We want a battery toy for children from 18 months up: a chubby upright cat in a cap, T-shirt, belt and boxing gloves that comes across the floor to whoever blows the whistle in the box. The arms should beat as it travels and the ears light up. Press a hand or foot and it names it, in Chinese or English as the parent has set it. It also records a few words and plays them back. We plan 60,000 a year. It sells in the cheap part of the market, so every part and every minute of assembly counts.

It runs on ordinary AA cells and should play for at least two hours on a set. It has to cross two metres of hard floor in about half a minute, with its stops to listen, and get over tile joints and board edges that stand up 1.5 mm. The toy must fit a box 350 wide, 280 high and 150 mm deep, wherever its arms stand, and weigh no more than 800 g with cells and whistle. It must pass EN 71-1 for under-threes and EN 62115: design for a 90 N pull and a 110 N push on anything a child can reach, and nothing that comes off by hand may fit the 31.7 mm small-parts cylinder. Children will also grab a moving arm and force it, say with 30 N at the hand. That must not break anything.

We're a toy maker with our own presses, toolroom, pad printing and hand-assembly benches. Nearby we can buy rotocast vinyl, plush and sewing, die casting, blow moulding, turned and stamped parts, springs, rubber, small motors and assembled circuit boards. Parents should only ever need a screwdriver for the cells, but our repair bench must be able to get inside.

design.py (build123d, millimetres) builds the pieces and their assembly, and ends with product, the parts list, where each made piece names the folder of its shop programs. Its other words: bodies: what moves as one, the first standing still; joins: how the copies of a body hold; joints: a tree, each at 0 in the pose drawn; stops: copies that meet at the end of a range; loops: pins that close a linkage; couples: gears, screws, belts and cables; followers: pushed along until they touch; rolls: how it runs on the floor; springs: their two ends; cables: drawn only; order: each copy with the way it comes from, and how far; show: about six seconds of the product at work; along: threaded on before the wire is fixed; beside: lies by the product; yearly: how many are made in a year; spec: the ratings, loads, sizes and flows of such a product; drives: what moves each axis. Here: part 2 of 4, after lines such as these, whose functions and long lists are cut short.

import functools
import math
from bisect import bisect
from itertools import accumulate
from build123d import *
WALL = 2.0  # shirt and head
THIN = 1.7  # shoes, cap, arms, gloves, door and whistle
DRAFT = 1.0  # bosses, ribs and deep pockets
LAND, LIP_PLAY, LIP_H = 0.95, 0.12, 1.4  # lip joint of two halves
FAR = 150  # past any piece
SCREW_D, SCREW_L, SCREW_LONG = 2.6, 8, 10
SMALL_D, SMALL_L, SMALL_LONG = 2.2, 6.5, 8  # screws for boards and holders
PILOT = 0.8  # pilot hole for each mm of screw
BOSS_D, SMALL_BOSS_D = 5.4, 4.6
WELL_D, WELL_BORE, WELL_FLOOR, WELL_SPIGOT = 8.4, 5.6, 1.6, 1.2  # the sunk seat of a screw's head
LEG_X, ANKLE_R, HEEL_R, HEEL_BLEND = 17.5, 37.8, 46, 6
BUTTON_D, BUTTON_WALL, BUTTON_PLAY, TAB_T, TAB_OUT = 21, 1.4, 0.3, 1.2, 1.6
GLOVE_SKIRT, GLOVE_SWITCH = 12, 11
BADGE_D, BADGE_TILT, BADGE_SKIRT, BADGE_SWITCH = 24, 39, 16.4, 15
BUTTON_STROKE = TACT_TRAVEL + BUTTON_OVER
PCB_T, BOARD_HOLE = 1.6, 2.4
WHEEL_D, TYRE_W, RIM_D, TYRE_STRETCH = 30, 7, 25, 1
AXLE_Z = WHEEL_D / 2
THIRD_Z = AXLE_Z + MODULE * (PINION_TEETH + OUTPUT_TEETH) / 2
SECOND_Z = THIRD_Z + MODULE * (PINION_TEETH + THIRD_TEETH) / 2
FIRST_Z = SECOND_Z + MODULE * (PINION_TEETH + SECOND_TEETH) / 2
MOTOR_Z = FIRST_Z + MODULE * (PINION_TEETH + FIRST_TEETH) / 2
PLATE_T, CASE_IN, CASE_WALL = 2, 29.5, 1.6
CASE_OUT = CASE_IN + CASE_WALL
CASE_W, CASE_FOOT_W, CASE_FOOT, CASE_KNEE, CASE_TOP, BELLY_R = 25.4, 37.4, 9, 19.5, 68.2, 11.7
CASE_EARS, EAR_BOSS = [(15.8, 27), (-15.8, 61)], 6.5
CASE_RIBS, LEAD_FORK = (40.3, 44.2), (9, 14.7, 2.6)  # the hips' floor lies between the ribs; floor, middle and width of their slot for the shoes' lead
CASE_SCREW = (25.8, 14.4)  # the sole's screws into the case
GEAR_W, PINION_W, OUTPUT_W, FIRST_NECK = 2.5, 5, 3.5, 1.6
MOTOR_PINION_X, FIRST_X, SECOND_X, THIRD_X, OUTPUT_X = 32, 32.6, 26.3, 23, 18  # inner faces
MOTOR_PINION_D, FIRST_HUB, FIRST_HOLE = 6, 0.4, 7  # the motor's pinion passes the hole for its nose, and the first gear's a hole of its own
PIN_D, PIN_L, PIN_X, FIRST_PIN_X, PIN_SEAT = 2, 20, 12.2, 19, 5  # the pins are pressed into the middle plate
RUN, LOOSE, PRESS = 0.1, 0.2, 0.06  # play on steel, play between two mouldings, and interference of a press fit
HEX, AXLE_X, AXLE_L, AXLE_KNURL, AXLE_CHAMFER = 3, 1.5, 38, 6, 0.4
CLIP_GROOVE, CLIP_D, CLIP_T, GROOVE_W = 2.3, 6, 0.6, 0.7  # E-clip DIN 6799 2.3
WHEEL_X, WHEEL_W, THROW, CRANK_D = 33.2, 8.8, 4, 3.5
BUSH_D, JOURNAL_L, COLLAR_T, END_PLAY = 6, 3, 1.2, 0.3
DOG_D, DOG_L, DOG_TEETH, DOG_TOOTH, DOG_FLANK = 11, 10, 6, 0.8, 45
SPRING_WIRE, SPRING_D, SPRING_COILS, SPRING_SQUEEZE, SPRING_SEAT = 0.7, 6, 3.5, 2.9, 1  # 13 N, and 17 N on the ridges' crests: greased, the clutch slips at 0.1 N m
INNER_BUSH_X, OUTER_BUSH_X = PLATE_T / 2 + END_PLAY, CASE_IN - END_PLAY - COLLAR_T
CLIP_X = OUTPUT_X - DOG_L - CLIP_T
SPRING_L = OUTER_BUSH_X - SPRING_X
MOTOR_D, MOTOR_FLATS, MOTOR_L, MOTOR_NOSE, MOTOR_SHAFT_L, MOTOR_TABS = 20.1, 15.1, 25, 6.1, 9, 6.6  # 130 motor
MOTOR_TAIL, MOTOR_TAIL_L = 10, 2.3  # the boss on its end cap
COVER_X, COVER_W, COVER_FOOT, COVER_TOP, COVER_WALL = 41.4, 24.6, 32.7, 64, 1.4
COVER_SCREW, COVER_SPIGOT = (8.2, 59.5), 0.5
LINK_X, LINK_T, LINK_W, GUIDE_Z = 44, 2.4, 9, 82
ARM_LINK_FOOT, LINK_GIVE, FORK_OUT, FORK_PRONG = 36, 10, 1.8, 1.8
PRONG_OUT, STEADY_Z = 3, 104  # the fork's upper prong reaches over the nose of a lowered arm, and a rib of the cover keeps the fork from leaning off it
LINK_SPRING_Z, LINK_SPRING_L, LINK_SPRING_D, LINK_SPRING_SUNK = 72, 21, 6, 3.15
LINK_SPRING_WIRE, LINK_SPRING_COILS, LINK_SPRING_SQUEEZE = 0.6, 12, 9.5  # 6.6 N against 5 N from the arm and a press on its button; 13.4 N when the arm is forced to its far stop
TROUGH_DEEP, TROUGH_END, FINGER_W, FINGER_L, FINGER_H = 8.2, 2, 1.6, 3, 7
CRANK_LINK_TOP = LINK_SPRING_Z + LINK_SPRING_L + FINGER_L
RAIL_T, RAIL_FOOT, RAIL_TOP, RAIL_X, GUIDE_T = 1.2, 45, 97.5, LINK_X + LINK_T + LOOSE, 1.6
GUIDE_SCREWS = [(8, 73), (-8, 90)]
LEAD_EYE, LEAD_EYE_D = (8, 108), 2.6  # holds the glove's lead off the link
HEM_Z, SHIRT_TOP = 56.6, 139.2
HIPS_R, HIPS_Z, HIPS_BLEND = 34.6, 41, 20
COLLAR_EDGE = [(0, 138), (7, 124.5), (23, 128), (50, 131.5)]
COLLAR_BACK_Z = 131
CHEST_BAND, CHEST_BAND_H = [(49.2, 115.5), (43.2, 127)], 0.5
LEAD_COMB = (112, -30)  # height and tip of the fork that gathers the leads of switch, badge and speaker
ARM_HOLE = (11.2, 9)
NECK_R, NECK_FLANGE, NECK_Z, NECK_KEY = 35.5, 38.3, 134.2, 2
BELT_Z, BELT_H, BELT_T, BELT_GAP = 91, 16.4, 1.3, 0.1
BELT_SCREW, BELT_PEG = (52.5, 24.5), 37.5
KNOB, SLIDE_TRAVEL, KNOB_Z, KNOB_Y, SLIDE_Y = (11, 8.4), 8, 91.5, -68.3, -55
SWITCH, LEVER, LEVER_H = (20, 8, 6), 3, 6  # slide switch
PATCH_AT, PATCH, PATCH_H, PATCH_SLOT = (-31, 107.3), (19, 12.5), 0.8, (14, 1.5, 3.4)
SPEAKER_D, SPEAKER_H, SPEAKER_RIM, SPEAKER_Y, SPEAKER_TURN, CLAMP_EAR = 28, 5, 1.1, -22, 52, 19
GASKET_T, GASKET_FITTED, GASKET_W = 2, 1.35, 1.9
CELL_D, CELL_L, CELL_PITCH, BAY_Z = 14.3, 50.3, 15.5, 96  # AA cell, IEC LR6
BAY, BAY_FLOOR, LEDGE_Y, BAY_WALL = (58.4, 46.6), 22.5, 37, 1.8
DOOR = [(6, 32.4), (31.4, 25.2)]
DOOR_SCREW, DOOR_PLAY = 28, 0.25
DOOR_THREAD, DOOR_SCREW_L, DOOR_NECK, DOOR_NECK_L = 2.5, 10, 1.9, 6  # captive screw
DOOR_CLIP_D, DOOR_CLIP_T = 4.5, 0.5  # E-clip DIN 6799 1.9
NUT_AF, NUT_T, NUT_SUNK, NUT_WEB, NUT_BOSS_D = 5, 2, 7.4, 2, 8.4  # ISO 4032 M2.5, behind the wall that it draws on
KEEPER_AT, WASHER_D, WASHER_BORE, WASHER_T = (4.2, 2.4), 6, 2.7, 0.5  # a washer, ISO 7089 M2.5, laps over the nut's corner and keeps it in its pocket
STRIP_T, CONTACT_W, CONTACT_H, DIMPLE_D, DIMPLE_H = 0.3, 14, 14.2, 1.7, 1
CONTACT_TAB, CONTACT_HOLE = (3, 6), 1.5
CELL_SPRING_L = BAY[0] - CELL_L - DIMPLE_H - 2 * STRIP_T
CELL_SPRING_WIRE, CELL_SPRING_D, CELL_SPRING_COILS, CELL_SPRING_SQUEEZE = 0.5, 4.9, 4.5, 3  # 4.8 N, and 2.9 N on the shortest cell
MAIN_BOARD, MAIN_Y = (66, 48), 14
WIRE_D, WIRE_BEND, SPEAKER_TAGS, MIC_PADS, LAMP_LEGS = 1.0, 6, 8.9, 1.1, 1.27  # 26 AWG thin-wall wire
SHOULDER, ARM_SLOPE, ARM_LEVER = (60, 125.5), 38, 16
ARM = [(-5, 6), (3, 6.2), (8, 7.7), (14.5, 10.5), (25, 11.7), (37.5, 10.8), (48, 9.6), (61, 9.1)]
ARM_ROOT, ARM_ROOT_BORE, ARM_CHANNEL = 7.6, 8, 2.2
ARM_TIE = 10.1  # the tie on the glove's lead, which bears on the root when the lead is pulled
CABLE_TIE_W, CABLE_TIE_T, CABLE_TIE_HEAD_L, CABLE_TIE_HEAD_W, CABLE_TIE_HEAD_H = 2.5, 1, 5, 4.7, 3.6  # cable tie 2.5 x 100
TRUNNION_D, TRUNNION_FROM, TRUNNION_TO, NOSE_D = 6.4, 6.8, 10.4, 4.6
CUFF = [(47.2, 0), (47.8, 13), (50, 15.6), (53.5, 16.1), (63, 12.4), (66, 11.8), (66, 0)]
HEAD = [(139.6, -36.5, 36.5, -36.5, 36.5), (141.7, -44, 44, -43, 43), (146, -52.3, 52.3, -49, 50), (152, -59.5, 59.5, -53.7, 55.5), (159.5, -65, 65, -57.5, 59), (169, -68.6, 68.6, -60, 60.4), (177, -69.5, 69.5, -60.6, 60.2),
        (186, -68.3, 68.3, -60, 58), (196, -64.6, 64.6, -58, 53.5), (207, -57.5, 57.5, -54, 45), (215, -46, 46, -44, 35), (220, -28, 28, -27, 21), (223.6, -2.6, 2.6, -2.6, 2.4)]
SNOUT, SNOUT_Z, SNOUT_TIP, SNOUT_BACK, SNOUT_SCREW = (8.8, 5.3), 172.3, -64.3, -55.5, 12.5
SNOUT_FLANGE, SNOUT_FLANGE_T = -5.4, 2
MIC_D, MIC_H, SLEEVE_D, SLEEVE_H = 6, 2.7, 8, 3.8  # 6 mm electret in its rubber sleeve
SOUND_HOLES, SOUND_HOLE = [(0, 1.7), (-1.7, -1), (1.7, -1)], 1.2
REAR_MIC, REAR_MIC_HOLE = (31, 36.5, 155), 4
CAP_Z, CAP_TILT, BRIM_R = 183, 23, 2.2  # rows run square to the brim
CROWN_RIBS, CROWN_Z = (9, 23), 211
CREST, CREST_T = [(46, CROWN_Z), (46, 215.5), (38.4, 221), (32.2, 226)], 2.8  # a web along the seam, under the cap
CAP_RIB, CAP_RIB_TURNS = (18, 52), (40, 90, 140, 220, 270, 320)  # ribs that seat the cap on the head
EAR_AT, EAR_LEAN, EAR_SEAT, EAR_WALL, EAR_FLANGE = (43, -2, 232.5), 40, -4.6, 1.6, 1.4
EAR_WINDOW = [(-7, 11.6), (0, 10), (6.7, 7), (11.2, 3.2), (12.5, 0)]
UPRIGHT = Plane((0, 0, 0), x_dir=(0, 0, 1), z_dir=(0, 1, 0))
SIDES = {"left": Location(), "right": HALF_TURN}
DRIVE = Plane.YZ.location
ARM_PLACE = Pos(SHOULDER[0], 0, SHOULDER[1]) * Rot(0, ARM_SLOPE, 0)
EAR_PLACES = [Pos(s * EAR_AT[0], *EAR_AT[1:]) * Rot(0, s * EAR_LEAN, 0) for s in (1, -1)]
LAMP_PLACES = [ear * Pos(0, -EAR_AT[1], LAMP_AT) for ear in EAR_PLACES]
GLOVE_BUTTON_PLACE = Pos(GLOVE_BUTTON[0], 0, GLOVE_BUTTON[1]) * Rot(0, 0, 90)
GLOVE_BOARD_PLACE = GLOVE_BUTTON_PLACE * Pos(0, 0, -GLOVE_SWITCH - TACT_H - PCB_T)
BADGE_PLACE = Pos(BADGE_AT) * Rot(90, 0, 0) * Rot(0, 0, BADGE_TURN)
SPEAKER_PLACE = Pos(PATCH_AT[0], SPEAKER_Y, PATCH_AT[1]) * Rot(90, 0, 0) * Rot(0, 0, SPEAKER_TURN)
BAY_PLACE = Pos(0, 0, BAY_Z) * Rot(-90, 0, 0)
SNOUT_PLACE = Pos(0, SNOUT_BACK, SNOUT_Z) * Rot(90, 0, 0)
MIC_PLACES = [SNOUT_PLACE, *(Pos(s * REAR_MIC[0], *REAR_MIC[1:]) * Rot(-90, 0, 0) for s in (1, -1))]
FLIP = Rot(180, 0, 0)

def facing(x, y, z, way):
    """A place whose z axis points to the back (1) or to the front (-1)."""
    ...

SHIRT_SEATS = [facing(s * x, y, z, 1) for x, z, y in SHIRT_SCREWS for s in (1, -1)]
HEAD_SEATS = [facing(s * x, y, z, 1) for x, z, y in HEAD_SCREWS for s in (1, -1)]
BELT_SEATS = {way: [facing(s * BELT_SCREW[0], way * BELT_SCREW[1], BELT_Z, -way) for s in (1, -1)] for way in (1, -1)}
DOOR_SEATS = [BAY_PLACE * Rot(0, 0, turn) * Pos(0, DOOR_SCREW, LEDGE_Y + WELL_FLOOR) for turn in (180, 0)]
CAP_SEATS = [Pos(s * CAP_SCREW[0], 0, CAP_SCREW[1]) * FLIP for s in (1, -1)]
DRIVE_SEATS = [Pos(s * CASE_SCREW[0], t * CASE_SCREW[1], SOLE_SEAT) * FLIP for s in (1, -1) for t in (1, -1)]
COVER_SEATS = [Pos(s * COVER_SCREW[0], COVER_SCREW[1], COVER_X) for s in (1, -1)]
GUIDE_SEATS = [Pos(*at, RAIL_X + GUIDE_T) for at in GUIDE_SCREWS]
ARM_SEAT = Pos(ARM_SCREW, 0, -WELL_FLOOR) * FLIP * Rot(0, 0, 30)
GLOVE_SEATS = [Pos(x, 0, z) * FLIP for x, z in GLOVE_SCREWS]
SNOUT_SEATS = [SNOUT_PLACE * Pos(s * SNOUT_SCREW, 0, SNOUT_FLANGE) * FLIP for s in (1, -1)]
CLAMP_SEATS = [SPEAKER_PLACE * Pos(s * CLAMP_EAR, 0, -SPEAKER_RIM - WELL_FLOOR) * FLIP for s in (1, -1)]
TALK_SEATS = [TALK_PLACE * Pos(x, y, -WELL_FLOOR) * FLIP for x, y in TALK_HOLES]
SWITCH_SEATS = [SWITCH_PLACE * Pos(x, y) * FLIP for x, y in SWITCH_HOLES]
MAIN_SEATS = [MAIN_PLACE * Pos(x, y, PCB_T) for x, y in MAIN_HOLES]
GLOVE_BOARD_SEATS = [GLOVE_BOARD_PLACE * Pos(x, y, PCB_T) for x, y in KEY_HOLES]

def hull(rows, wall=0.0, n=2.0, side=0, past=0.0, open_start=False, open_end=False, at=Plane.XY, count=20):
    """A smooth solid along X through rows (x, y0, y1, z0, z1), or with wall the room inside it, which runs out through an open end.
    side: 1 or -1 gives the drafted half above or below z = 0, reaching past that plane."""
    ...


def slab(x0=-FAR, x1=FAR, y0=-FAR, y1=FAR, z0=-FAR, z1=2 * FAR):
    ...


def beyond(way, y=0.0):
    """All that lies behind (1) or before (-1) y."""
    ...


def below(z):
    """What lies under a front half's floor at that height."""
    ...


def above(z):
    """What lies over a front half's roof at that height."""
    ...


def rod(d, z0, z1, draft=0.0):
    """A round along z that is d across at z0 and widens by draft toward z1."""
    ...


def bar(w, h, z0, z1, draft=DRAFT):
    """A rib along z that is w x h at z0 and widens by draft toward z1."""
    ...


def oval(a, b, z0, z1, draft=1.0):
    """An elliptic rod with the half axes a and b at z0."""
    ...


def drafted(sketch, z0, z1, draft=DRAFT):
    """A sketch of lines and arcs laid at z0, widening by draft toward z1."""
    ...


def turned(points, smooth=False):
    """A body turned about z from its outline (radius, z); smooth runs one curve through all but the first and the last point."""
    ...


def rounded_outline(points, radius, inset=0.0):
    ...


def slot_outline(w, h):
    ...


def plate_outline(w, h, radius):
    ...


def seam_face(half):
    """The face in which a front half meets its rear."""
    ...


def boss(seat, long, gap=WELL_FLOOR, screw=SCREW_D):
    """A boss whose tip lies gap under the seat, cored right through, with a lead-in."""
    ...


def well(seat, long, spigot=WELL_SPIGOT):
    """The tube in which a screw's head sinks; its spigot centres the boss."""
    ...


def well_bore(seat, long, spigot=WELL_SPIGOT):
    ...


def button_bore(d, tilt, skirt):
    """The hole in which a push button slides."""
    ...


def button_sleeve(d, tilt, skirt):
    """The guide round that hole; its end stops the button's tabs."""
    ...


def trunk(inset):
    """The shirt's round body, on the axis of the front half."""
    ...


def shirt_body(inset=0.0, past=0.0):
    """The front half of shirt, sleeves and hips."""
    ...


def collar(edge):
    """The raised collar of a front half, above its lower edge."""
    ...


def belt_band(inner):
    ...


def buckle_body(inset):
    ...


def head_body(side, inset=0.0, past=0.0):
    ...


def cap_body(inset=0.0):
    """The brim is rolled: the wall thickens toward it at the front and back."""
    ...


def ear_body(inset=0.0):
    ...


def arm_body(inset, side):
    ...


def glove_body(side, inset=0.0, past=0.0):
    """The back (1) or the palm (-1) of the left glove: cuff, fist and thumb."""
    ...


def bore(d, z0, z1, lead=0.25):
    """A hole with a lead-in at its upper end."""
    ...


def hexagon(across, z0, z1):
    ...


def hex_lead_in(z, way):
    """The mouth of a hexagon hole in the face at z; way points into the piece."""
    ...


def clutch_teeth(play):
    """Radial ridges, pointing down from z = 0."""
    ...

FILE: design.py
def make_clutch_dog():
    """It is keyed by the hexagon, and backed by the axle's clip."""
    with BuildPart() as dog:
        add(turned([(0, 0), (DOG_D / 2, 0), (DOG_D / 2, -2.4), (3.4, -2.4), (3.25, -DOG_L), (0, -DOG_L)]))
        add(clutch_teeth(0.02), mode=Mode.SUBTRACT)
        add([hexagon(HEX - PRESS, -DOG_L - 1, 1), hex_lead_in(0, -1)], mode=Mode.SUBTRACT)
    return dog.part


def coil(d, wire, long):
    """The room that a coil spring takes as fitted."""
    with BuildPart() as spring:
        add(rod(d, 0, long))
        add(rod(d - 2 * wire, 0, long), mode=Mode.SUBTRACT)
    return spring.part


def make_clutch_spring():
    return coil(SPRING_D, SPRING_WIRE, SPRING_L)


def make_inner_bush():
    r, long = (BUSH_D - LOOSE) / 2, CLIP_X - INNER_BUSH_X
    with BuildPart() as bush:
        add(turned([(0, 0), (r - 0.3, 0), (r, 0.3), (r, JOURNAL_L), (r + 0.6, JOURNAL_L), (r + 0.65, long), (0, long)]))
        add([hexagon(HEX - PRESS, -1, long + 1), hex_lead_in(long, -1)], mode=Mode.SUBTRACT)
    return bush.part


def make_outer_bush():
    """Its collar seats the clutch spring. The wheel, pressed onto the axle's knurl, backs it."""
    r, spigot, long = (BUSH_D - LOOSE) / 2, SPRING_D / 2 - SPRING_WIRE - 0.1, WHEEL_X - OUTER_BUSH_X
    with BuildPart() as bush:
        add(turned([(0, -1), (spigot - 0.05, -1), (spigot, 0), (r + 0.65, 0), (r + 0.65, COLLAR_T), (r, COLLAR_T), (r, long - 0.3), (r - 0.3, long), (0, long)]))
        add([hexagon(HEX - PRESS, -2, long + 1), hex_lead_in(long, -1)], mode=Mode.SUBTRACT)
    return bush.part


def make_axle():
    """The outer end is knurled to 0.15 over the bar, under the wheel; all else comes on from the inner end. The knurl is not drawn"""
    r, groove = HEX / math.sqrt(3), CLIP_X - AXLE_X
    with BuildPart() as axle:
        with BuildSketch():
            RegularPolygon(HEX / 2, 6, major_radius=False)
        extrude(amount=AXLE_L)
        add(turned([(0, 0), (r - AXLE_CHAMFER, 0), (r + 1, AXLE_CHAMFER + 1), (r + 1, AXLE_L - AXLE_CHAMFER - 1), (r - AXLE_CHAMFER, AXLE_L), (0, AXLE_L)]), mode=Mode.INTERSECT)
        add(rod(2 * HEX, groove, groove + GROOVE_W) - rod(CLIP_GROOVE, 0, AXLE_L), mode=Mode.SUBTRACT)
    return axle.part


def make_wheel():
    rim, web, pin = RIM_D / 2, WHEEL_W - 2, LINK_X + LINK_T + 1 - WHEEL_X
    with BuildPart() as wheel:
        add(turned([(0, 0), (3.2, 0), (3.3, web), (rim - 1.6, web), (rim - 1.5, 0), (rim + 1.2, 0), (rim + 1.2, 1.2), (rim + 0.03, 1.2), (rim - 0.05, WHEEL_W - 0.4), (rim - 0.45, WHEEL_W), (0, WHEEL_W)]))
        add(Pos(THROW, 0) * turned([(0, web + 1), (CRANK_D / 2, web + 1), (CRANK_D / 2, pin - 0.4), (CRANK_D / 2 - 0.4, pin), (0, pin)]))
        add([hexagon(HEX - PRESS, -1, AXLE_X + AXLE_L - WHEEL_X), hex_lead_in(0, 1)], mode=Mode.SUBTRACT)
    return wheel.part


def make_tyre():
    with BuildPart() as tyre:
        with BuildSketch(Plane.XZ) as outline:
            with Locations(((RIM_D - TYRE_STRETCH) / 2, 0)):  # drawn as moulded: on its rim the tread stands 0.3 further out
                Rectangle((WHEEL_D - RIM_D + TYRE_STRETCH) / 2, TYRE_W, align=Align.MIN)
            fillet(outline.vertices().group_by(Axis.X)[-1], 0.9)
        revolve(axis=Axis.Z)
    return tyre.part


# ---- Gear case
def case_body(inset, z0=PLATE_T / 2, z1=CASE_OUT, draft=-0.6):
    """A tower on a wide foot, with a belly round the output gear."""
    w, foot = CASE_W / 2, CASE_FOOT_W / 2
    half = [(foot, CASE_FOOT), (foot, CASE_KNEE), (w, CASE_KNEE + 2), (w, CASE_TOP)]
    tower = drafted(rounded_outline([*half, *[(-x, y) for x, y in half[::-1]]], 2.4, inset), z0, z1 - inset, draft)
    return tower + Pos(0, AXLE_Z) * Rot(0, 0, 90) * rod(2 * (BELLY_R - inset), z0, z1 - inset, draft)


def case_pilots():
    """Holes for the sole's screws."""
    return [DRIVE.inverse() * seat * rod(PILOT * SCREW_D, 0, -SCREW_L - 0.8) for seat in DRIVE_SEATS[:2]]


def lead_notches():
    """Over the motor's terminals."""
    return [Pos(s * MOTOR_TABS, CASE_TOP) * bar(2.6, 8, PLATE_T / 2 + 3.2, 0, 3) for s in (1, -1)]


def case_ribs():
    """Each has a fork at both edges; the shoes' lead lies in those at the left front."""
    rim, (floor, middle, wide) = PLATE_T / 2, LEAD_FORK
    with BuildPart() as ribs:
        for z in CASE_RIBS:
            add([Pos(0, z) * bar(CASE_W + 4, 1.5, rim, CASE_OUT - 1, -0.5), Pos(0, z) * bar(2 * middle + wide + 4.4, 1.5, rim, floor + 6, -0.5)])
        add([Pos(s * (middle + 0.2), CASE_RIBS[0]) * bar(wide, 12, floor, CASE_OUT, 0.5) for s in (1, -1)], mode=Mode.SUBTRACT)
    return ribs.part


def make_gear_case():
    """Both sides take the same case. Each is screwed to the middle plate on its own, so that one train is shut before the other is loaded."""
    rim, thrust = PLATE_T / 2, SECOND_X + GEAR_W + END_PLAY
    with BuildPart() as case:
        add([case_body(0), case_ribs()])
        add([Pos(x - math.copysign(1, x), y) * drafted(slot_outline(BOSS_D + 2, BOSS_D), rim, rim + WELL_FLOOR, -DRAFT) for x, y in CASE_EARS])
        add([DRIVE.inverse() * seat * rod(BOSS_D, -WELL_FLOOR, -3) for seat in DRIVE_SEATS[:2]])
        add(case_body(CASE_WALL), mode=Mode.SUBTRACT)
        add([Pos(s * CASE_SCREW[1], (CASE_FOOT + CASE_KNEE) / 2 - 0.2) * bar(4.4, CASE_KNEE - CASE_FOOT - 2, CASE_SCREW[0] - 2.4, CASE_IN + 0.5) for s in (1, -1)])
        add(Pos(0, AXLE_Z) * rod(BUSH_D + 3.2, CASE_IN + 0.5, WHEEL_X - 0.5))
        add([Pos(s * 5, MOTOR_Z - MOTOR_FLATS / 2 - 0.75) * bar(3, 1.2, CASE_IN - 3, CASE_IN + 0.5, 0.5) for s in (1, -1)])  # the motor's flat lies on these
        add([boss(seat, COVER_X - CASE_OUT - 0.6, WELL_FLOOR - COVER_SPIGOT, SMALL_D) for seat in COVER_SEATS])
        add([Pos(0, y) * FLIP * bore(d, -FAR, -CASE_IN, lead) for y, d, lead in ((AXLE_Z, BUSH_D, 0.4), (MOTOR_Z, MOTOR_NOSE + RUN, 0.4), (FIRST_Z, FIRST_HOLE, 0.3))], mode=Mode.SUBTRACT)
        add([Pos(0, y) * rod(4.6, start, PIN_X + PIN_L) for y, start in ((SECOND_Z, thrust), (THIRD_Z, CASE_IN + 0.5))])
        add(Pos(0, THIRD_Z) * (rod(4.8, THIRD_X + GEAR_W + END_PLAY, CASE_IN + 0.5, DRAFT) & slab(y1=-0.3)) - Pos(0, THIRD_Z) * rod(PIN_D + 1.2, 0, CASE_OUT))  # keeps the third gear on its track
        add([Pos(0, y) * FLIP * bore(PIN_D + RUN / 2, -FAR, -mouth, 0.5) for y, mouth in ((SECOND_Z, thrust), (THIRD_Z, CASE_IN))], mode=Mode.SUBTRACT)
        add([Pos(ear) * rod(SCREW_D + 0.3, 0, 10) for ear in CASE_EARS], mode=Mode.SUBTRACT)
        add(case_pilots() + lead_notches(), mode=Mode.SUBTRACT)
    return case.part


def motor_seat():
    """Two arcs round the boss of the end cap, with the terminals between them, and two fins under the can's flat."""
    tip, d = CASE_IN - MOTOR_L - END_PLAY, MOTOR_TAIL + LOOSE
    with BuildPart() as seat:
        add(rod(d + 2.6, tip, 0, 2))
        add(Pos(0, CASE_TOP - CASE_WALL - MOTOR_Z - 1.25) * bar(4, 2.2, 0, PLATE_T / 2 + 2, -1))  # the upper lug
        add([bore(d, PLATE_T / 2 + 1, tip, 0.4), bar(20, 5.4, PLATE_T / 2, tip + 1, 2)], mode=Mode.SUBTRACT)
        add([Pos(s * 6, -MOTOR_FLATS / 2 - 0.8) * bar(3, 1.1, 14, 0, 0.5) for s in (1, -1)])
    return Pos(0, MOTOR_Z) * seat.part


def make_middle_plate():
    """Each train is stacked on it, on pins that are pressed into its posts; its lugs enter the cases and centre them."""
    face = PLATE_T / 2
    posts = [(FIRST_Z, FIRST_X - FIRST_NECK - PINION_W, FIRST_PIN_X), (SECOND_Z, SECOND_X - PINION_W, PIN_X), (THIRD_Z, THIRD_X - PINION_W, PIN_X)]
    with BuildPart() as half:
        add(case_body(0, 0, face, 0))
        with BuildSketch():
            with Locations(*[(0, y) for _, y in CASE_EARS]):
                SlotOverall(2 * CASE_EARS[0][0] + BOSS_D, BOSS_D)
        extrude(amount=face)
        add([Pos(-x, y) * rod(BOSS_D - 0.1, face, face + EAR_BOSS, -0.6) for x, y in CASE_EARS])  # for the screws of the other case
        for y, gear, floor in posts:
            tip = gear - END_PLAY
            add(Pos(0, y) * rod(4.2, tip, 0, 0.5))
            add([Pos(0, y) * Solid.make_loft([Pos(s * (1.5 + w / 2), 0, z) * Wire.make_rect(w, t) for w, t, z in ((5.8, 1.4, 0), (1, 0.9, gear - 3))], ruled=True) for s in (1, -1)])  # gussets
            r = (PIN_D - PRESS) / 2
            mouth = [(r + 0.012 * (tip - floor - PIN_SEAT), tip - 0.3), (r + 0.4, tip), (0, tip)]
            add([Pos(0, y) * turned([(0, floor), (r, floor), (r, floor + PIN_SEAT), *mouth]), Pos(0, y) * rod(1.4, floor + 0.5, floor - 5, -DRAFT)], mode=Mode.SUBTRACT)
        tip = INNER_BUSH_X + JOURNAL_L - END_PLAY
        add([Pos(0, AXLE_Z) * rod(BUSH_D + 2.8, tip, 0, 2), motor_seat()])
        add(Pos(0, AXLE_Z) * bore(BUSH_D, face + 1, tip, 0.4), mode=Mode.SUBTRACT)
        inside = CASE_W / 2 - CASE_WALL - 0.15
        add([Pos(s * (inside - 0.6), y) * bar(1.2, 5, 0, face + 2, -1) for y in (CASE_EARS[0][1], FIRST_Z - 1) for s in (1, -1)])
        add([Pos(s * (CASE_SCREW[1] - 0.5), CASE_FOOT + CASE_WALL + 0.75) * bar(3, 1.2, 0, face + 2, -1) for s in (1, -1)])
    with BuildPart() as plate:
        add([half.part, Rot(0, 180, 0) * half.part])
        add([turn * Pos(ear) * turned([(0, face), (PILOT * SCREW_D / 2 + 0.3, face), (PILOT * SCREW_D / 2, face - 0.3), (PILOT * SCREW_D / 2, -2), (PILOT * SCREW_D / 2 + 0.08, -face - EAR_BOSS), (0, -face - EAR_BOSS)])
             for ear in CASE_EARS for turn in (Location(), Rot(0, 180, 0))], mode=Mode.SUBTRACT)
    return plate.part


def cover_body(inset):
    with BuildSketch() as outline:
        with Locations((0, (COVER_FOOT + COVER_TOP) / 2)):
            Rectangle(COVER_W - 2 * inset, COVER_TOP - COVER_FOOT - 2 * inset)
        fillet(outline.vertices().group_by(Axis.Y)[0], 10 - inset)
        fillet(outline.vertices().group_by(Axis.Y)[-1], 3.5 - inset)
    return drafted(outline.sketch, CASE_OUT, COVER_X - inset * WELL_FLOOR / COVER_WALL, -DRAFT)


def make_gear_cover():
    """It shuts in the motor's pinion and the first gear, and holds that gear's pin. The link runs in the channel on it, fenced off from the leads."""
    rail, floor, (eye_x, eye_y) = LINK_W / 2 + LOOSE + RAIL_T / 2 + 0.1, CASE_OUT + COVER_WALL, LEAD_EYE
    hub = FIRST_X + GEAR_W + FIRST_HUB + END_PLAY
    with BuildPart() as cover:
        with BuildSketch(Plane.XY.offset(CASE_OUT)):
            with Locations((0, (COVER_TOP - 1 + eye_y) / 2)):
                Rectangle(2 * rail + RAIL_T + 0.6, eye_y - COVER_TOP + 1)
            with Locations((0, eye_y)):
                SlotOverall(2 * eye_x + LEAD_EYE_D + 4, LEAD_EYE_D + 4)
            for s in (1, -1):
                with Locations((s * eye_x, eye_y)):
                    Circle(LEAD_EYE_D / 2, mode=Mode.SUBTRACT)
                    Rectangle(WIRE_D, 5, align=(Align.CENTER, Align.MAX), mode=Mode.SUBTRACT)
        extrude(amount=COVER_WALL)
        add([Pos(s * rail, (RAIL_FOOT + RAIL_TOP) / 2) * bar(RAIL_T, RAIL_TOP - RAIL_FOOT, RAIL_X, floor - 0.5, 0.5) for s in (1, -1)])
        add(Pos(0, GUIDE_Z) * bar(2 * rail, RAIL_T, LINK_X - TROUGH_DEEP - LOOSE, floor - 0.5))  # backs the spring's trough
        add(Pos(0, STEADY_Z) * bar(2 * rail, RAIL_T, LINK_X - LINK_T - LOOSE, floor - 0.5))  # backs the strip under its fork
        add([boss(seat, RAIL_X - CASE_OUT, GUIDE_T, SMALL_D) for seat in GUIDE_SEATS])
        add(cover_body(0))
        add(cover_body(COVER_WALL), mode=Mode.SUBTRACT)
        add(Pos(0, FIRST_Z) * rod(4.6, hub, COVER_X - 0.5, DRAFT))
        add(Pos(0, FIRST_Z) * FLIP * bore(PIN_D + RUN / 2, 0.2 - FIRST_PIN_X - PIN_L, -hub, 0.5), mode=Mode.SUBTRACT)
        add([seat * rod(d, z, -WELL_FLOOR - 0.1) for seat in COVER_SEATS for d, z in ((SMALL_D + 0.2, 0), (SMALL_BOSS_D + RUN, COVER_SPIGOT - WELL_FLOOR))], mode=Mode.SUBTRACT)
    return cover.part


def make_link_guide():
    """The channel's lid: it keeps both strips together, and the outer one on its crank. Its flanges lie outside the rails."""
    half = LINK_W / 2 + 2 * LOOSE + RAIL_T
    with BuildPart() as guide:
        with BuildSketch(Plane.XY.offset(RAIL_X)):
            with Locations((0, (RAIL_FOOT + RAIL_TOP) / 2)):
                RectangleRounded(2 * half + 2.6, RAIL_TOP - RAIL_FOOT, 1)
            with Locations(*GUIDE_SCREWS):
                Circle(BOSS_D / 2)
                Circle(SMALL_D / 2 + 0.1, mode=Mode.SUBTRACT)
        extrude(amount=GUIDE_T)
        for x, y in GUIDE_SCREWS:
            start, end = RAIL_FOOT + 1.2, y - BOSS_D / 2 - 0.3
            add(Pos(math.copysign(half + 0.65, x), (start + end) / 2) * bar(1.1, end - start, RAIL_X - 2.8, RAIL_X + 0.5))
    return guide.part


def link_pocket():
    """The spring's bed, which holds it on three sides and at both ends, and the slot in which the fingers run."""
    middle = Pos(0, LINK_SPRING_Z + LINK_SPRING_L / 2 - AXLE_Z)
    slot = LINK_SPRING_L + 2 * (FINGER_L + LINK_GIVE)
    return [middle * bar(LINK_SPRING_D + LOOSE, LINK_SPRING_L - 0.06, -2 * LINK_SPRING_SUNK, 0.1, 0.5), middle * bar(FINGER_W + 2 * LOOSE, slot, -FINGER_H - LOOSE, 0.1, 0.5)]


def make_crank_link():
    """The outer strip, with a slot for the crank in its foot and a finger beyond each end of the spring."""
    slot, near = CRANK_D + LOOSE, LINK_SPRING_L / 2
    with BuildPart() as link:
        with BuildSketch():
            RectangleRounded(LINK_W, CRANK_LINK_TOP + 0.5 - AXLE_Z, 0.5, align=(Align.CENTER, Align.MIN))
        extrude(amount=LINK_T)
        with BuildSketch(Plane.XY.offset(LINK_T)):
            RectangleRounded(2 * THROW + slot + 5.4, slot + 4, 2)
        extrude(amount=-3)
        for s in (1, -1):
            steps = ((0.5, -0.03, FINGER_L, FINGER_W), (-2 * LINK_SPRING_SUNK, 0.03, FINGER_L - 0.2, FINGER_W - 0.14), (-FINGER_H, 0.7, FINGER_L - 0.3, FINGER_W - 0.4))  # depth, from, to, width
            add(Solid.make_loft([Pos(0, LINK_SPRING_Z + near - AXLE_Z + s * (near + (a + b) / 2), z) * Wire.make_rect(w, b - a) for z, a, b, w in steps], ruled=True))
        add(drafted(slot_outline(2 * THROW + slot + 0.6, slot), -1, LINK_T + 1, 0), mode=Mode.SUBTRACT)
    return link.part


def make_arm_link():
    """The inner strip, with the spring's trough on its back and a fork for the arm's lever at its head."""
    fork, top = NOSE_D + LOOSE, SHOULDER[1] - AXLE_Z
    with BuildPart() as link:
        with BuildSketch() as head:
            with Locations((-1, top)):
                Rectangle(LINK_W, fork + 2 * FORK_PRONG)
            fillet(head.vertices().group_by(Axis.X)[0], 2.5)
            with Locations((0, top)):
                Rectangle(2, SHOULDER[1] - CRANK_LINK_TOP - LINK_GIVE - 1, align=(Align.CENTER, Align.MAX))
        extrude(amount=FORK_OUT)
        with BuildSketch():  # the upper prong
            add(head.sketch)
            split(bisect_by=Plane.ZX.offset(top + fork / 2))
        extrude(amount=PRONG_OUT)
        with BuildSketch():
            add(head.sketch)
            with Locations((0, top - fork / 2 - 1)):
                RectangleRounded(LINK_W, SHOULDER[1] - fork / 2 - 1 - ARM_LINK_FOOT, 1.5, align=(Align.CENTER, Align.MAX))
        extrude(amount=-LINK_T)
        add(Pos(0, LINK_SPRING_Z + LINK_SPRING_L / 2 - AXLE_Z) * bar(LINK_W, LINK_SPRING_L + 2 * TROUGH_END, -LINK_T, -TROUGH_DEEP, -0.6))
        with BuildSketch():
            half = [(-2.7, fork / 2), (LINK_W / 2 - 1.6, fork / 2), (LINK_W / 2 - 0.7, fork / 2 + 0.9)]
            with Locations((0, top)):
                Polygon(*half[::-1], *[(x, -y) for x, y in half], align=None)
        extrude(amount=PRONG_OUT, both=True, mode=Mode.SUBTRACT)
        add(link_pocket(), mode=Mode.SUBTRACT)
    return link.part


def make_link_spring():
    return coil(LINK_SPRING_D, LINK_SPRING_WIRE, LINK_SPRING_L)


# ---- Shirt, belt and battery bay
def shirt_side(way, inset=0.0, past=0.0):
    """The front (-1) or the rear (1) half of the shirt's body."""
    return shirt_body(inset, past) if way < 0 else shirt_body(inset, past).mirror(Plane.XZ)


@functools.cache
def shirt_inside(way):
    """The half up to just under its skin, and all beyond the seam."""
    return shirt_side(way, LAND / 2) + beyond(-way)


def lipped(shell, way, face, inner=WALL - LIP_PLAY):
    """The front half gets a rebate and the rear a lip; face gives the seam's outline at an inset."""
    if way < 0:
        return shell - Solid.extrude(Pos(0, 1) * face(LAND), (0, -LIP_H - 1.2, 0))
    return shell + Solid.extrude((face(LAND + LIP_PLAY) - face(inner)).face(), (0, -LIP_H, 0))


def shirt_notches(way):
    """Openings in the seam: neck, arms, and the hips' floor round gearbox, links and the shoes' lead."""
    floor = facing(0, 0, HIPS_Z + 1, way)
    notches = [Pos(0, 0, NECK_Z + 1) * Rot(0, 0, -90 * way) * rod(2 * NECK_R + 0.6, 0, 10)]
    bearings = [facing(s * SHOULDER[0], 0, SHOULDER[1], way) * rod(TRUNNION_D + 3.3, TRUNNION_FROM + 0.1, 20, DRAFT) for s in (1, -1)]
    notches += [side * ARM_PLACE * Rot(0, 90, 0) * oval(*ARM_HOLE, 2, 14, 0) - bearings for side in SIDES.values()]
    notches += [floor * bar(2 * COVER_X + LOOSE, 6, CASE_W / 2 + 0.1, -2, 0.5), floor * bar(2 * RAIL_X + 0.8, 6.2, LINK_W / 2 + 0.6, -2, 6)]
    notches += [floor * Pos(LEAD_FORK[0] + 1.2, 0) * bar(5, 6.4, LEAD_FORK[1] + 2.5, 0, 1)] if way < 0 else []
    return notches


def shirt_fittings(way):
    """What both halves carry inside: shoulder bearings, gearbox ribs and the sockets of the belt."""
    with BuildPart() as fittings:
        for s in (1, -1):
            shoulder = facing(s * SHOULDER[0], 0, SHOULDER[1], way)
            add(shoulder * rod(TRUNNION_D + 3.2, TRUNNION_FROM + 0.2, 20, DRAFT))
            add(shoulder * FLIP * bore(TRUNNION_D + LOOSE, 0.7 - TRUNNION_TO, -TRUNNION_FROM - 0.2, 0.4), mode=Mode.SUBTRACT)
            add(facing(s * LEG_X, 0, HIPS_Z + 9, way) * bar(1.2, 7, CASE_W / 2 - 0.1, 40, 0.5))
        add([facing(x, 0, HIPS_Z + 4, way) * bar(1.2, 6, CASE_W / 2 + 2.4, 40, 0.5) for x in (-LEG_X, 0, LEG_X)])  # webs on the hips' floor, by which the shirt stands on the gearbox
        add([well(seat * FLIP * Pos(0, 0, WELL_FLOOR), 25, 0) for seat in BELT_SEATS[way]])
        add(facing(0, 0, NECK_Z + 1.6, way) * bar(NECK_KEY, 3.6, NECK_R + 0.5, 45, 0.5))
    return fittings.part


def belt_sockets(way):
    return [well_bore(seat * FLIP * Pos(0, 0, WELL_FLOOR), 25, 0) for seat in BELT_SEATS[way]]


def knob_slot(play, y0, y1):
    return facing(0, 0, KNOB_Z, 1) * drafted(slot_outline(KNOB[0] + SLIDE_TRAVEL + 2 * play, KNOB[1] + 2 * play), y0, y1)


def chest_band():
    with BuildPart() as band:
        with BuildSketch(Plane.XZ):
            Polygon(*CHEST_BAND, *[(-x, z) for x, z in CHEST_BAND[::-1]], align=None)
        extrude(amount=60, taper=DRAFT / 2)
        add(trunk(-CHEST_BAND_H), mode=Mode.INTERSECT)
        add(beyond(1, -10), mode=Mode.SUBTRACT)
    return band.part


def lead_comb():
    """A fork that holds the eight cores of the chest's harness."""
    z, tip = LEAD_COMB
    return facing(0, tip, z, -1) * (bar(7, 1, 0, 40, 0.5) - bar(2 * WIRE_D + RUN, 3, 7, -1, 2))


def make_shirt_front():
    patch = facing(PATCH_AT[0], 0, PATCH_AT[1], -1)
    with BuildPart() as front:
        add(shirt_fittings(-1))
        add([boss(seat, 25) for seat in SHIRT_SEATS])
        add([lead_comb(), *(boss(seat, 30, WELL_FLOOR + PCB_T, SMALL_D) for seat in TALK_SEATS)])
        add([boss(seat, 20, PCB_T, SMALL_D) for seat in SWITCH_SEATS])
        add([boss(seat, 30) for seat in CLAMP_SEATS])
        add(BADGE_PLACE * button_sleeve(BADGE_D, BADGE_TILT, BADGE_SKIRT))
        add(SPEAKER_PLACE * (rod(SPEAKER_D - 0.6, GASKET_FITTED, 40, 0.8) - rod(SPEAKER_D - 3.2, GASKET_FITTED, 40, -0.8)))
        add(knob_slot(1.6, SLIDE_Y - 0.15, -70))
        add(shirt_inside(-1), mode=Mode.INTERSECT)
        with BuildPart(mode=Mode.PRIVATE) as shell:
            add([shirt_body(), collar(COLLAR_EDGE), chest_band(), patch * drafted(plate_outline(*PATCH, 1.5), 60, 30, 2) & trunk(-PATCH_H)])
            add(shirt_body(WALL, 1), mode=Mode.SUBTRACT)
        add(lipped(shell.part, -1, lambda inset: seam_face(shirt_body(inset))))
        add([patch * Pos(0, k * PATCH_SLOT[2]) * drafted(slot_outline(*PATCH_SLOT[:2]), 60, 30, 0) for k in (-1, 0, 1)], mode=Mode.SUBTRACT)
        add([BADGE_PLACE * button_bore(BADGE_D, BADGE_TILT, BADGE_SKIRT), knob_slot(BUTTON_PLAY, -70, SLIDE_Y + 1)], mode=Mode.SUBTRACT)
        add(belt_sockets(-1), mode=Mode.SUBTRACT)
        add(shirt_notches(-1), mode=Mode.SUBTRACT)
    return front.part


def door_outline(inset):
    half = [*[(x, -y) for x, y in DOOR], *DOOR[::-1]]
    return rounded_outline([*half, *[(-x, y) for x, y in half[::-1]]], 4, inset)


def bay_room(grow):
    """The door's recess and the cells' pocket under it."""
    return [BAY_PLACE * drafted(door_outline(-grow), LEDGE_Y - grow, 70), BAY_PLACE * bar(BAY[0] + 2 * grow, BAY[1] + 2 * grow, BAY_FLOOR - grow, LEDGE_Y + 1, 0.5)]


def contact_places():
    """Single contacts and bridges, in the bay's frame turned so that z points along the cells, inward, and y out of the bay."""
    ends = [BAY_PLACE * Rot(0, 0, turn) * Pos(-BAY[0] / 2, 0, BAY_FLOOR) * Plane.YZ.location for turn in (0, 180)]
    return [end * Pos(CELL_PITCH, 0) for end in ends], [end * Pos(-CELL_PITCH / 2, 0) for end in ends]


def nut_boss():
    """Under a door screw's seat: a boss for the nut, and one beside it for the keeper's screw."""
    back = -NUT_SUNK - NUT_T
    return rod(NUT_BOSS_D, back, -WELL_FLOOR - 1, DRAFT) + Pos(KEEPER_AT) * rod(SMALL_BOSS_D, back, -WELL_FLOOR - 1, DRAFT)


def nut_pocket():
    """Room for the screw's clip outside, a web, and the nut's hexagon inside."""
    back = -NUT_SUNK - NUT_T
    return [rod(DOOR_CLIP_D + 0.7, NUT_WEB - NUT_SUNK, 0, DRAFT), rod(DOOR_THREAD + 0.4, 0, back), hexagon(NUT_AF + RUN, back - 0.1, -NUT_SUNK),
            Pos(KEEPER_AT) * rod(PILOT * SMALL_D, back - 0.1, back + SMALL_L, -0.6)]

def make_shirt_rear():
    singles, bridges = contact_places()
    with BuildPart() as bay:  # the steel that forms the bay: its room less the ribs that hold cells and contacts, and keep a reversed cell off its dimple
        add(bay_room(0))
        add([BAY_PLACE * Pos(0, s * CELL_PITCH / 2) * bar(36, 1, BAY_FLOOR + 4, BAY_FLOOR - 1, 1) for s in (1, -1)], mode=Mode.SUBTRACT)
        for single in singles:
            ribs = [single * Pos(k * CELL_PITCH + CELL_PITCH / 2, 0, 1.45) * Rot(-90, 0, 0) * bar(5, 1, CONTACT_H - 3, -1, 0.5) for k in (0, -1, -2, -3)]
            add([*ribs, single * Pos(-CELL_PITCH / 2, 0, 0.3) * Rot(-90, 0, 0) * bar(1, 2, CONTACT_H - 3, -1, 0.5)], mode=Mode.SUBTRACT)
    with BuildPart() as rear:
        add(shirt_fittings(1))
        add([well(seat, 68) for seat in SHIRT_SEATS])
        add(bay_room(BAY_WALL))
        add([boss(seat, PCB_T + BAY_FLOOR - MAIN_Y - 2.4, PCB_T, SMALL_D) for seat in MAIN_SEATS])
        add([seat * nut_boss() for seat in DOOR_SEATS])
        add(shirt_inside(1), mode=Mode.INTERSECT)
        with BuildPart(mode=Mode.PRIVATE) as shell:
            add([shirt_side(1), collar([(0, COLLAR_BACK_Z), COLLAR_EDGE[-1]]).mirror(Plane.XZ)])
            add(shirt_side(1, WALL, 1), mode=Mode.SUBTRACT)
        add(lipped(shell.part, 1, lambda inset: seam_face(shirt_body(inset))))
        add(bay.part, mode=Mode.SUBTRACT)
        add([seat * room for seat in DOOR_SEATS for room in nut_pocket()], mode=Mode.SUBTRACT)
        add([place * slab(-CONTACT_TAB[0] / 2 - LOOSE, CONTACT_TAB[0] / 2 + LOOSE, -BAY_WALL - 1, 0, 0, 0.9) for place in singles + bridges], mode=Mode.SUBTRACT)
        add([well_bore(seat, 68) for seat in SHIRT_SEATS] + belt_sockets(1), mode=Mode.SUBTRACT)
        add([facing(s * BELT_PEG, 0, BELT_Z, 1) * rod(2.7, 43, 60) for s in (1, -1)], mode=Mode.SUBTRACT)
        add(shirt_notches(1), mode=Mode.SUBTRACT)
    return rear.part


def belt_boss(seat):
    return boss(seat, 20) & trunk(-BELT_GAP - BELT_T / 2)


def make_belt_front():
    with BuildPart() as belt:
        add([belt_band(-BELT_GAP), buckle_body(0) - trunk(-BELT_GAP)])
        add([buckle_body(BELT_T + 0.1), knob_slot(BUTTON_PLAY + 0.1, -72, -60)], mode=Mode.SUBTRACT)
        add([belt_boss(seat) for seat in BELT_SEATS[-1]])
    return belt.part


@functools.cache
def make_belt_rear_left():
    """It ends at the battery door, where a peg holds it."""
    with BuildPart() as belt:
        add(belt_band(-BELT_GAP))
        add(slab(x0=DOOR[1][0] + 1), mode=Mode.INTERSECT)
        add([belt_boss(BELT_SEATS[-1][0]), facing(BELT_PEG, 0, BELT_Z, -1) * rod(2.3, 44, 60, DRAFT) & trunk(-BELT_GAP - BELT_T / 2)])
        mirror(about=Plane.XZ, mode=Mode.REPLACE)
    return belt.part


def make_belt_rear_right():
    with BuildPart() as belt:
        mirror(make_belt_rear_left(), about=Plane.YZ)
    return belt.part


def door_plug(inset):
    """The door's outside, or its hollow: its skirt narrows toward the outer face."""
    return BAY_PLACE * drafted(door_outline(DOOR_PLAY + inset), LEDGE_Y - bool(inset), 70, -0.6)


def make_battery_door():
    with BuildPart() as hollow:
        add([trunk(THIN), trunk(THIN - BELT_T - BELT_GAP).cut(below(BELT_Z - BELT_H / 2 + THIN), above(BELT_Z + BELT_H / 2 - THIN))])
        mirror(about=Plane.XZ, mode=Mode.REPLACE)
        add(door_plug(THIN - 0.3), mode=Mode.INTERSECT)
        add([well(seat, 30, 0) for seat in DOOR_SEATS], mode=Mode.SUBTRACT)
        add([BAY_PLACE * Pos(s * 14, 0) * bar(1, 2 * CELL_PITCH + 8, LEDGE_Y + 0.2, 70, 0.5) for s in (1, -1)], mode=Mode.SUBTRACT)  # ribs that keep the cells down
    with BuildPart() as door:
        add([trunk(0).mirror(Plane.XZ), belt_band(0.5).mirror(Plane.XZ)])
        add(door_plug(0), mode=Mode.INTERSECT)
        add(hollow.part, mode=Mode.SUBTRACT)
        add([well_bore(seat, 30, 0) for seat in DOOR_SEATS], mode=Mode.SUBTRACT)
    return door.part


def contact_outline(width):
    wide, long = CONTACT_TAB
    half = [(wide / 2 - 0.3, -long), (wide / 2, 0.3 - long), (wide / 2, 0), (width / 2, 0), (width / 2, CONTACT_H - 1), (width / 2 - 1, CONTACT_H)]
    return [*half, *[(-x, y) for x, y in half[::-1]]]


def contact_blank(width, dimples):
    """A plate with a tab. A dimple meets a cell's plus, or centres the spring for its minus."""
    with BuildPart() as plate:
        with BuildSketch():
            Polygon(*contact_outline(width), align=None)
            with Locations((0, CONTACT_HOLE - CONTACT_TAB[1])):
                Circle(CONTACT_HOLE / 2, mode=Mode.SUBTRACT)
        extrude(amount=STRIP_T)
        for z, mode in ((STRIP_T, Mode.ADD), (0, Mode.SUBTRACT)):
            add([Pos(x, CELL_D / 2) * rod(DIMPLE_D, z + DIMPLE_H, z, 45) for x in dimples], mode=mode)
    return plate.part


def contact(width, dimples):
    """The tab passes through the bay's floor, and is folded over behind it."""
    blank, fold, bend = contact_blank(width, dimples), Axis((0, -BAY_WALL, -STRIP_T), (1, 0, 0)), 0.75 * math.pi * STRIP_T
    with BuildPart() as plate:
        add(blank & slab(y0=-BAY_WALL))
        with BuildSketch(Plane.XZ.offset(BAY_WALL)):
            Rectangle(CONTACT_TAB[0], STRIP_T, align=(Align.CENTER, Align.MIN))
        revolve(axis=fold, revolution_arc=90)
        add((Pos(0, bend) * (blank & slab(y1=-BAY_WALL - bend))).rotate(fold, 90))
    return plate.part


def make_contact():
    return contact(CONTACT_W, [0])


def make_bridge_contact():
    return contact(CONTACT_W + CELL_PITCH, [-CELL_PITCH / 2, CELL_PITCH / 2])


def make_cell_spring():
    return coil(CELL_SPRING_D, CELL_SPRING_WIRE, CELL_SPRING_L)


def make_slider():
    """Drawn with z toward the front, from its flange's face."""
    tip = SLIDE_Y - KNOB_Y
    with BuildPart() as slider:
        extrude(plate_outline(KNOB[0] + 2 * SLIDE_TRAVEL + 0.6, KNOB[1] + 2.4, 4), -TAB_T)
        add(drafted(slot_outline(*KNOB), 0, tip, -DRAFT))
        fillet(slider.faces().sort_by(Axis.Z)[-1].edges(), 1.2)
        with Locations((0, 0, tip - 0.25)):
            with GridLocations(2.2, 2.2, 3, 2):
                Sphere(0.7, rotation=(90, 0, 0))
        add(bar(LEVER - PRESS, LEVER - PRESS, -TAB_T - 1, LEVER_H, 0), mode=Mode.SUBTRACT)
        add([bar(LEVER - 0.3, LEVER - 0.3, LEVER_H, tip - 2.2, -DRAFT), *(Pos(s * 3.4, 0) * oval(0.8, 1.6, -TAB_T - 1, tip - 2.2, -0.8) for s in (1, -1))], mode=Mode.SUBTRACT)
    return slider.part


def make_speaker_clamp():
    """A ring that centres the speaker and presses it, with its gasket, on the duct."""
    with BuildPart() as clamp:
        with BuildSketch():
            Circle(SPEAKER_D / 2 + 1.5)
            SlotOverall(2 * CLAMP_EAR + 6.4, 6.4)
            Circle(SPEAKER_D / 2 - 1.8, mode=Mode.SUBTRACT)
            with Locations((CLAMP_EAR, 0), (-CLAMP_EAR, 0)):
                Circle(SCREW_D / 2 + 0.15, mode=Mode.SUBTRACT)
        extrude(amount=-WELL_FLOOR)
        add(rod(SPEAKER_D + 3, 0, SPEAKER_RIM - 0.1) - bore(SPEAKER_D + 0.3, 0, SPEAKER_RIM - 0.1, 0.3))
    return clamp.part


def make_speaker_gasket():
    """Self-adhesive foam, drawn unsqueezed."""
    with BuildPart() as gasket:
        with BuildSketch():
            Circle(SPEAKER_D / 2)
            Circle(SPEAKER_D / 2 - GASKET_W, mode=Mode.SUBTRACT)
        extrude(amount=GASKET_T)
    return gasket.part


# ---- Arms and gloves
def arm_half(side):
    """Half the arm with half of each trunnion, and its hole for the glove's screw. Its root is solid but for the lead's channel."""
    collar = [(0, 0), (TRUNNION_D / 2 + 1.2, 0), (TRUNNION_D / 2 + 1.2, TRUNNION_FROM), (TRUNNION_D / 2, TRUNNION_FROM), (TRUNNION_D / 2, TRUNNION_TO - 0.4), (TRUNNION_D / 2 - 0.4, TRUNNION_TO), (0, TRUNNION_TO)]
    with BuildPart() as half:
        add(arm_body(0, side))
        add([Rot(way * 90, 0, 0) * turned(collar) & (slab(z0=0) if side > 0 else slab(z1=0)) for way in (1, -1)])
        behind_root = Rot(0, 90, 0) * rod(ARM_ROOT_BORE, ARM_ROOT, ARM[-1][0] + 1, 28) if side > 0 else slab(x0=ARM_ROOT)
        add([arm_body(THIN, side) & behind_root, bar(2 * ARM_ROOT + 4, 2 * (WIRE_D + RUN), side * ARM_CHANNEL, -side, 3)], mode=Mode.SUBTRACT)
        add(GLOVE_SEATS[0] * rod((BOSS_D if side > 0 else WELL_D) + 0.7, -20, 20), mode=Mode.SUBTRACT)
    return half.part


def make_arm_upper():
    with BuildPart() as arm:
        add(boss(ARM_SEAT, 14, WELL_FLOOR) & arm_body(THIN / 2, 1))
        add(arm_half(1))
    return arm.part


def lever_outline():
    with BuildSketch() as outline:
        Polygon((-ARM_LEVER, -1.3), (-5, -3), (-4, 0), (-5.5, 1.3), (-ARM_LEVER, 1.3), align=None)
        with Locations((-ARM_LEVER, 0)):
            Circle(NOSE_D / 2)
    return outline.sketch


def make_arm_lower():
    with BuildPart() as arm:
        cheeks = [Pos(ARM_TIE, y) * bar(CABLE_TIE_HEAD_W + 1.9, 1, -ARM_CHANNEL, -12) for y in (1.65, -4.65)]  # with the end rib, a pocket for the tie's head
        end_rib = Pos(ARM_TIE + CABLE_TIE_HEAD_W / 2 + 0.65, -1.5) * bar(1, 6.3, -ARM_CHANNEL - 0.2, -12)
        add([rib & arm_body(THIN / 2, -1) for rib in (well(ARM_SEAT, 14), *cheeks, end_rib)])
        add(arm_half(-1))
        add(Rot(0, -ARM_SLOPE, 0) * Rot(90, 0, 0) * drafted(lever_outline(), -2, 2, 0))
        add(well_bore(ARM_SEAT, 14), mode=Mode.SUBTRACT)
    return arm.part


@functools.cache
def glove_inside(side):
    return glove_body(side, THIN / 2) + (slab(z1=0) if side > 0 else slab(z0=0))


def wrist_hole():
    return Rot(0, 90, 0) * Rot(0, 0, 90) * rod(2 * ARM[-2][1] + 0.5, CUFF[0][0] - 1, CUFF[0][0] + 3.5)


@functools.cache
def make_glove_back_left():
    with BuildPart() as back:
        add([boss(seat, 18) for seat in GLOVE_SEATS])
        add(GLOVE_BUTTON_PLACE * button_sleeve(BUTTON_D, 0, GLOVE_SKIRT))
        add(glove_inside(1), mode=Mode.INTERSECT)
        add(glove_body(1) - glove_body(1, THIN, 1))
        add([GLOVE_BUTTON_PLACE * button_bore(BUTTON_D, 0, GLOVE_SKIRT), wrist_hole()], mode=Mode.SUBTRACT)
    return back.part


@functools.cache
def make_glove_palm_left():
    with BuildPart() as palm:
        add([well(seat, 30) for seat in GLOVE_SEATS])
        add([boss(seat, 32, PCB_T, SMALL_D) for seat in GLOVE_BOARD_SEATS])
        add(GLOVE_BOARD_PLACE * bar(BUTTON_D, 1, 0, -32, 0.6))  # a rib backs the switch, and the button's skirt lands on the posts at its ends
        add([GLOVE_BUTTON_PLACE * Pos(s * BUTTON_D / 2, 0) * bar(w, h, -GLOVE_SKIRT - BUTTON_STROKE, -50, 0.5) for s in (1, -1) for w, h in ((4, 1.2), (1, 6))])
        add(glove_inside(-1), mode=Mode.INTERSECT)
        add(glove_body(-1) - glove_body(-1, THIN, 1))
        add([*(well_bore(seat, 30) for seat in GLOVE_SEATS), wrist_hole()], mode=Mode.SUBTRACT)
    return palm.part


def make_glove_back_right():
    with BuildPart() as back:
        mirror(make_glove_back_left(), about=Plane.XZ)
    return back.part


def make_glove_palm_right():
    with BuildPart() as palm:
        mirror(make_glove_palm_left(), about=Plane.XZ)
    return palm.part


# ---- Head, cap and ears
@functools.cache
def head_inside(way):
    return head_body(way, LAND / 2) + beyond(-way)


def head_notches(way):
    """Openings in the seam: the neck's bore, the cap's screws and the seats of the ear lamps."""
    seam = Rot(0, 0, -90 * way)
    lamp = [(0, -7), (2.3, -7), (2.3, -RUN), (3, -RUN), (3, 1 + RUN), (2.6, 1 + RUN), (2.6, 4), (0, 4)]
    notches = [seam * turned([(0, NECK_Z - 1), (NECK_R - WALL, NECK_Z - 1), (NECK_R - WALL, HEAD[1][0] + 2), (0, HEAD[1][0] + 2)])]
    return notches + [well_bore(seat * Rot(0, 0, 90 * way), 8, 0) for seat in CAP_SEATS] + [place * seam * turned(lamp) for place in LAMP_PLACES]


def crest(way):
    """It takes the place of the lip over the crown, and joins the seats of the cap's screws and of the lamps into one arch."""
    seam = Rot(0, 0, -90 * way)
    with BuildPart() as arch:
        with BuildSketch(Plane.XZ):
            Polygon(*CREST, *[(-x, z) for x, z in CREST[::-1]], align=None)
        extrude(amount=CREST_T, both=True, taper=DRAFT)
        add([seat * Rot(0, 0, 90 * way) * rod(WELL_D, -WELL_FLOOR, 6, 2) for seat in CAP_SEATS] + [place * seam * rod(WELL_D, 2.6, -8, 6) for place in LAMP_PLACES])
        add(beyond(-way), mode=Mode.SUBTRACT)
    return arch.part


def head_shell(way):
    neck = rod(2 * NECK_FLANGE, NECK_Z - 1, SHIRT_TOP) - above(SHIRT_TOP - WALL - 0.2) + rod(2 * NECK_R, NECK_Z - 1, HEAD[0][0] + 1.2)
    neck = (neck - below(NECK_Z)) & beyond(-1)
    with BuildPart() as shell:
        add([neck if way < 0 else neck.mirror(Plane.XZ), head_body(way)])
        add(facing(0, 0, NECK_Z, way) * bar(NECK_KEY + 0.4, 6.4, NECK_R + 0.1, 45, 1), mode=Mode.SUBTRACT)  # the shirt's key stops it turning
    over_crown = slab(-CREST[0][0] - LOOSE, CREST[0][0] + LOOSE, z0=CAP_Z) & beyond(-way)
    return lipped(shell.part, way, lambda inset: seam_face(head_body(-1, inset)), WALL + 1) - over_crown + crest(way) - head_body(way, WALL, LIP_H + 0.3)


def crown_ribs(way):
    """They carry the pull of the cap's screws into the dome."""
    return [facing(s * x, 0, CROWN_Z + 10.5, way) * bar(1, 20, WELL_BORE / 2 + 0.4, 50, 0.5) for x in CROWN_RIBS for s in (1, -1)]


def snout_outside(grow, z1):
    return oval(SNOUT[0] + grow, SNOUT[1] + grow, z1, -1)


def make_head_front():
    with BuildPart() as front:
        add([*(boss(seat, 40) for seat in HEAD_SEATS), *crown_ribs(-1)])
        add([boss(seat, 12, SNOUT_FLANGE_T, SMALL_D) for seat in SNOUT_SEATS])
        add(head_inside(-1), mode=Mode.INTERSECT)
        add(head_shell(-1))
        add([SNOUT_PLACE * snout_outside(0.1, 8), *head_notches(-1)], mode=Mode.SUBTRACT)
    return front.part


def mic_pocket():
    """Seat of a microphone's sleeve, open toward -z."""
    return turned([(0, -1), (SLEEVE_D / 2 + 0.2, -1), (SLEEVE_D / 2 + 0.15, 0), (SLEEVE_D / 2 - 0.05, 0.4), (SLEEVE_D / 2 - 0.12, SLEEVE_H), (0, SLEEVE_H)])


def make_head_rear():
    with BuildPart() as rear:
        add([*(well(seat, 72) for seat in HEAD_SEATS), *crown_ribs(1)])
        add([place * (rod(SLEEVE_D + 2.4, 0, 30, DRAFT) - mic_pocket() - rod(MIC_D, 1, 31, -DRAFT)) for place in MIC_PLACES[1:]])
        add(head_inside(1), mode=Mode.INTERSECT)
        add(head_shell(1))
        add([*(well_bore(seat, 72) for seat in HEAD_SEATS), *(place * rod(REAR_MIC_HOLE, 1, 20, DRAFT) for place in MIC_PLACES[1:]), *head_notches(1)], mode=Mode.SUBTRACT)
    return rear.part


def make_nose():
    """Drawn with z toward the front; the microphone sits in it, behind three holes."""
    tip, brow = SNOUT_BACK - SNOUT_TIP, SNOUT_BACK - SNOUT_TIP - 3.4
    a, b = (r - 0.1 for r in SNOUT)
    dome = [(brow + 3.4 * math.sin(t), -a * math.cos(t), a * math.cos(t), -b * math.cos(t), b * math.cos(t)) for t in map(math.radians, (0, 20, 40, 60, 80))]
    with BuildPart() as nose:
        add(hull([(SNOUT_FLANGE + SNOUT_FLANGE_T - 0.4, -a - 0.3, a + 0.3, -b - 0.3, b + 0.3), (0, -a - 0.18, a + 0.18, -b - 0.18, b + 0.18), *dome], at=UPRIGHT, count=14))
        add(drafted(slot_outline(2 * SNOUT_SCREW + 5.4, 2 * SNOUT[1] + 1.6), SNOUT_FLANGE, SNOUT_FLANGE + SNOUT_FLANGE_T, 0))
        add([mic_pocket(), rod(SLEEVE_D + 0.45, -0.9, SNOUT_FLANGE - 1, DRAFT), rod(MIC_D, 1, tip - 2.4, -DRAFT)], mode=Mode.SUBTRACT)
        add([Pos(x, y) * rod(SOUND_HOLE, 1, tip + 1) for x, y in SOUND_HOLES], mode=Mode.SUBTRACT)
        add([Pos(s * 6.2, 0) * rod(2.2, SNOUT_FLANGE - 1, brow - 1, -DRAFT) for s in (1, -1)], mode=Mode.SUBTRACT)
        add([Pos(s * SNOUT_SCREW, 0) * rod(SMALL_D + 0.3, SNOUT_FLANGE - 1, 0) for s in (1, -1)], mode=Mode.SUBTRACT)
    return nose.part


def make_mic_sleeve():
    grip = MIC_D / 2 - 0.1
    with BuildPart() as sleeve:
        add(turned([(grip + 0.2, 0), (SLEEVE_D / 2, 0), (SLEEVE_D / 2, SLEEVE_H - 0.3), (SLEEVE_D / 2 - 0.3, SLEEVE_H), (2, SLEEVE_H), (2, MIC_H + 0.2), (grip, MIC_H + 0.2), (grip, 0.2)]))
    return sleeve.part


def cap_room(inset):
    """The cap's hollow, flat where the ears' flanges lie."""
    return cap_body(inset).cut(*[place * slab(-24, 24, -30, 30, EAR_SEAT + THIN - inset, 20) for place in EAR_PLACES])


def cap_ribs():
    near, far = CAP_RIB
    rib = Pos((near + far) / 2, 0) * bar(far - near, 0.8, CAP_Z + 10, CAP_Z + 70, 0.6)
    return [Rot(0, 0, turn) * rib - head_body(1 if turn < 180 else -1, -RUN, 1) for turn in CAP_RIB_TURNS]


def make_cap():
    with BuildPart() as cap:
        add(cap_body())
        fillet(cap.faces().sort_by(SortBy.AREA).filter_by(GeomType.PLANE)[-1].edges(), BRIM_R)
        add(cap_room(THIN).cut(*[boss(seat, 30) for seat in CAP_SEATS], *cap_ribs()), mode=Mode.SUBTRACT)
        add([place * ear_body(-0.15) for place in EAR_PLACES], mode=Mode.SUBTRACT)
    return cap.part


def ear_window():
    with BuildPart() as window:
        with BuildSketch(Plane.XZ):
            with BuildLine():
                edge = Spline(*[(x, z) for z, x in EAR_WINDOW], *[(-x, z) for z, x in EAR_WINDOW[-2::-1]])
                Line(edge @ 0, edge @ 1)
            make_face()
        extrude(amount=12)
    return window.part
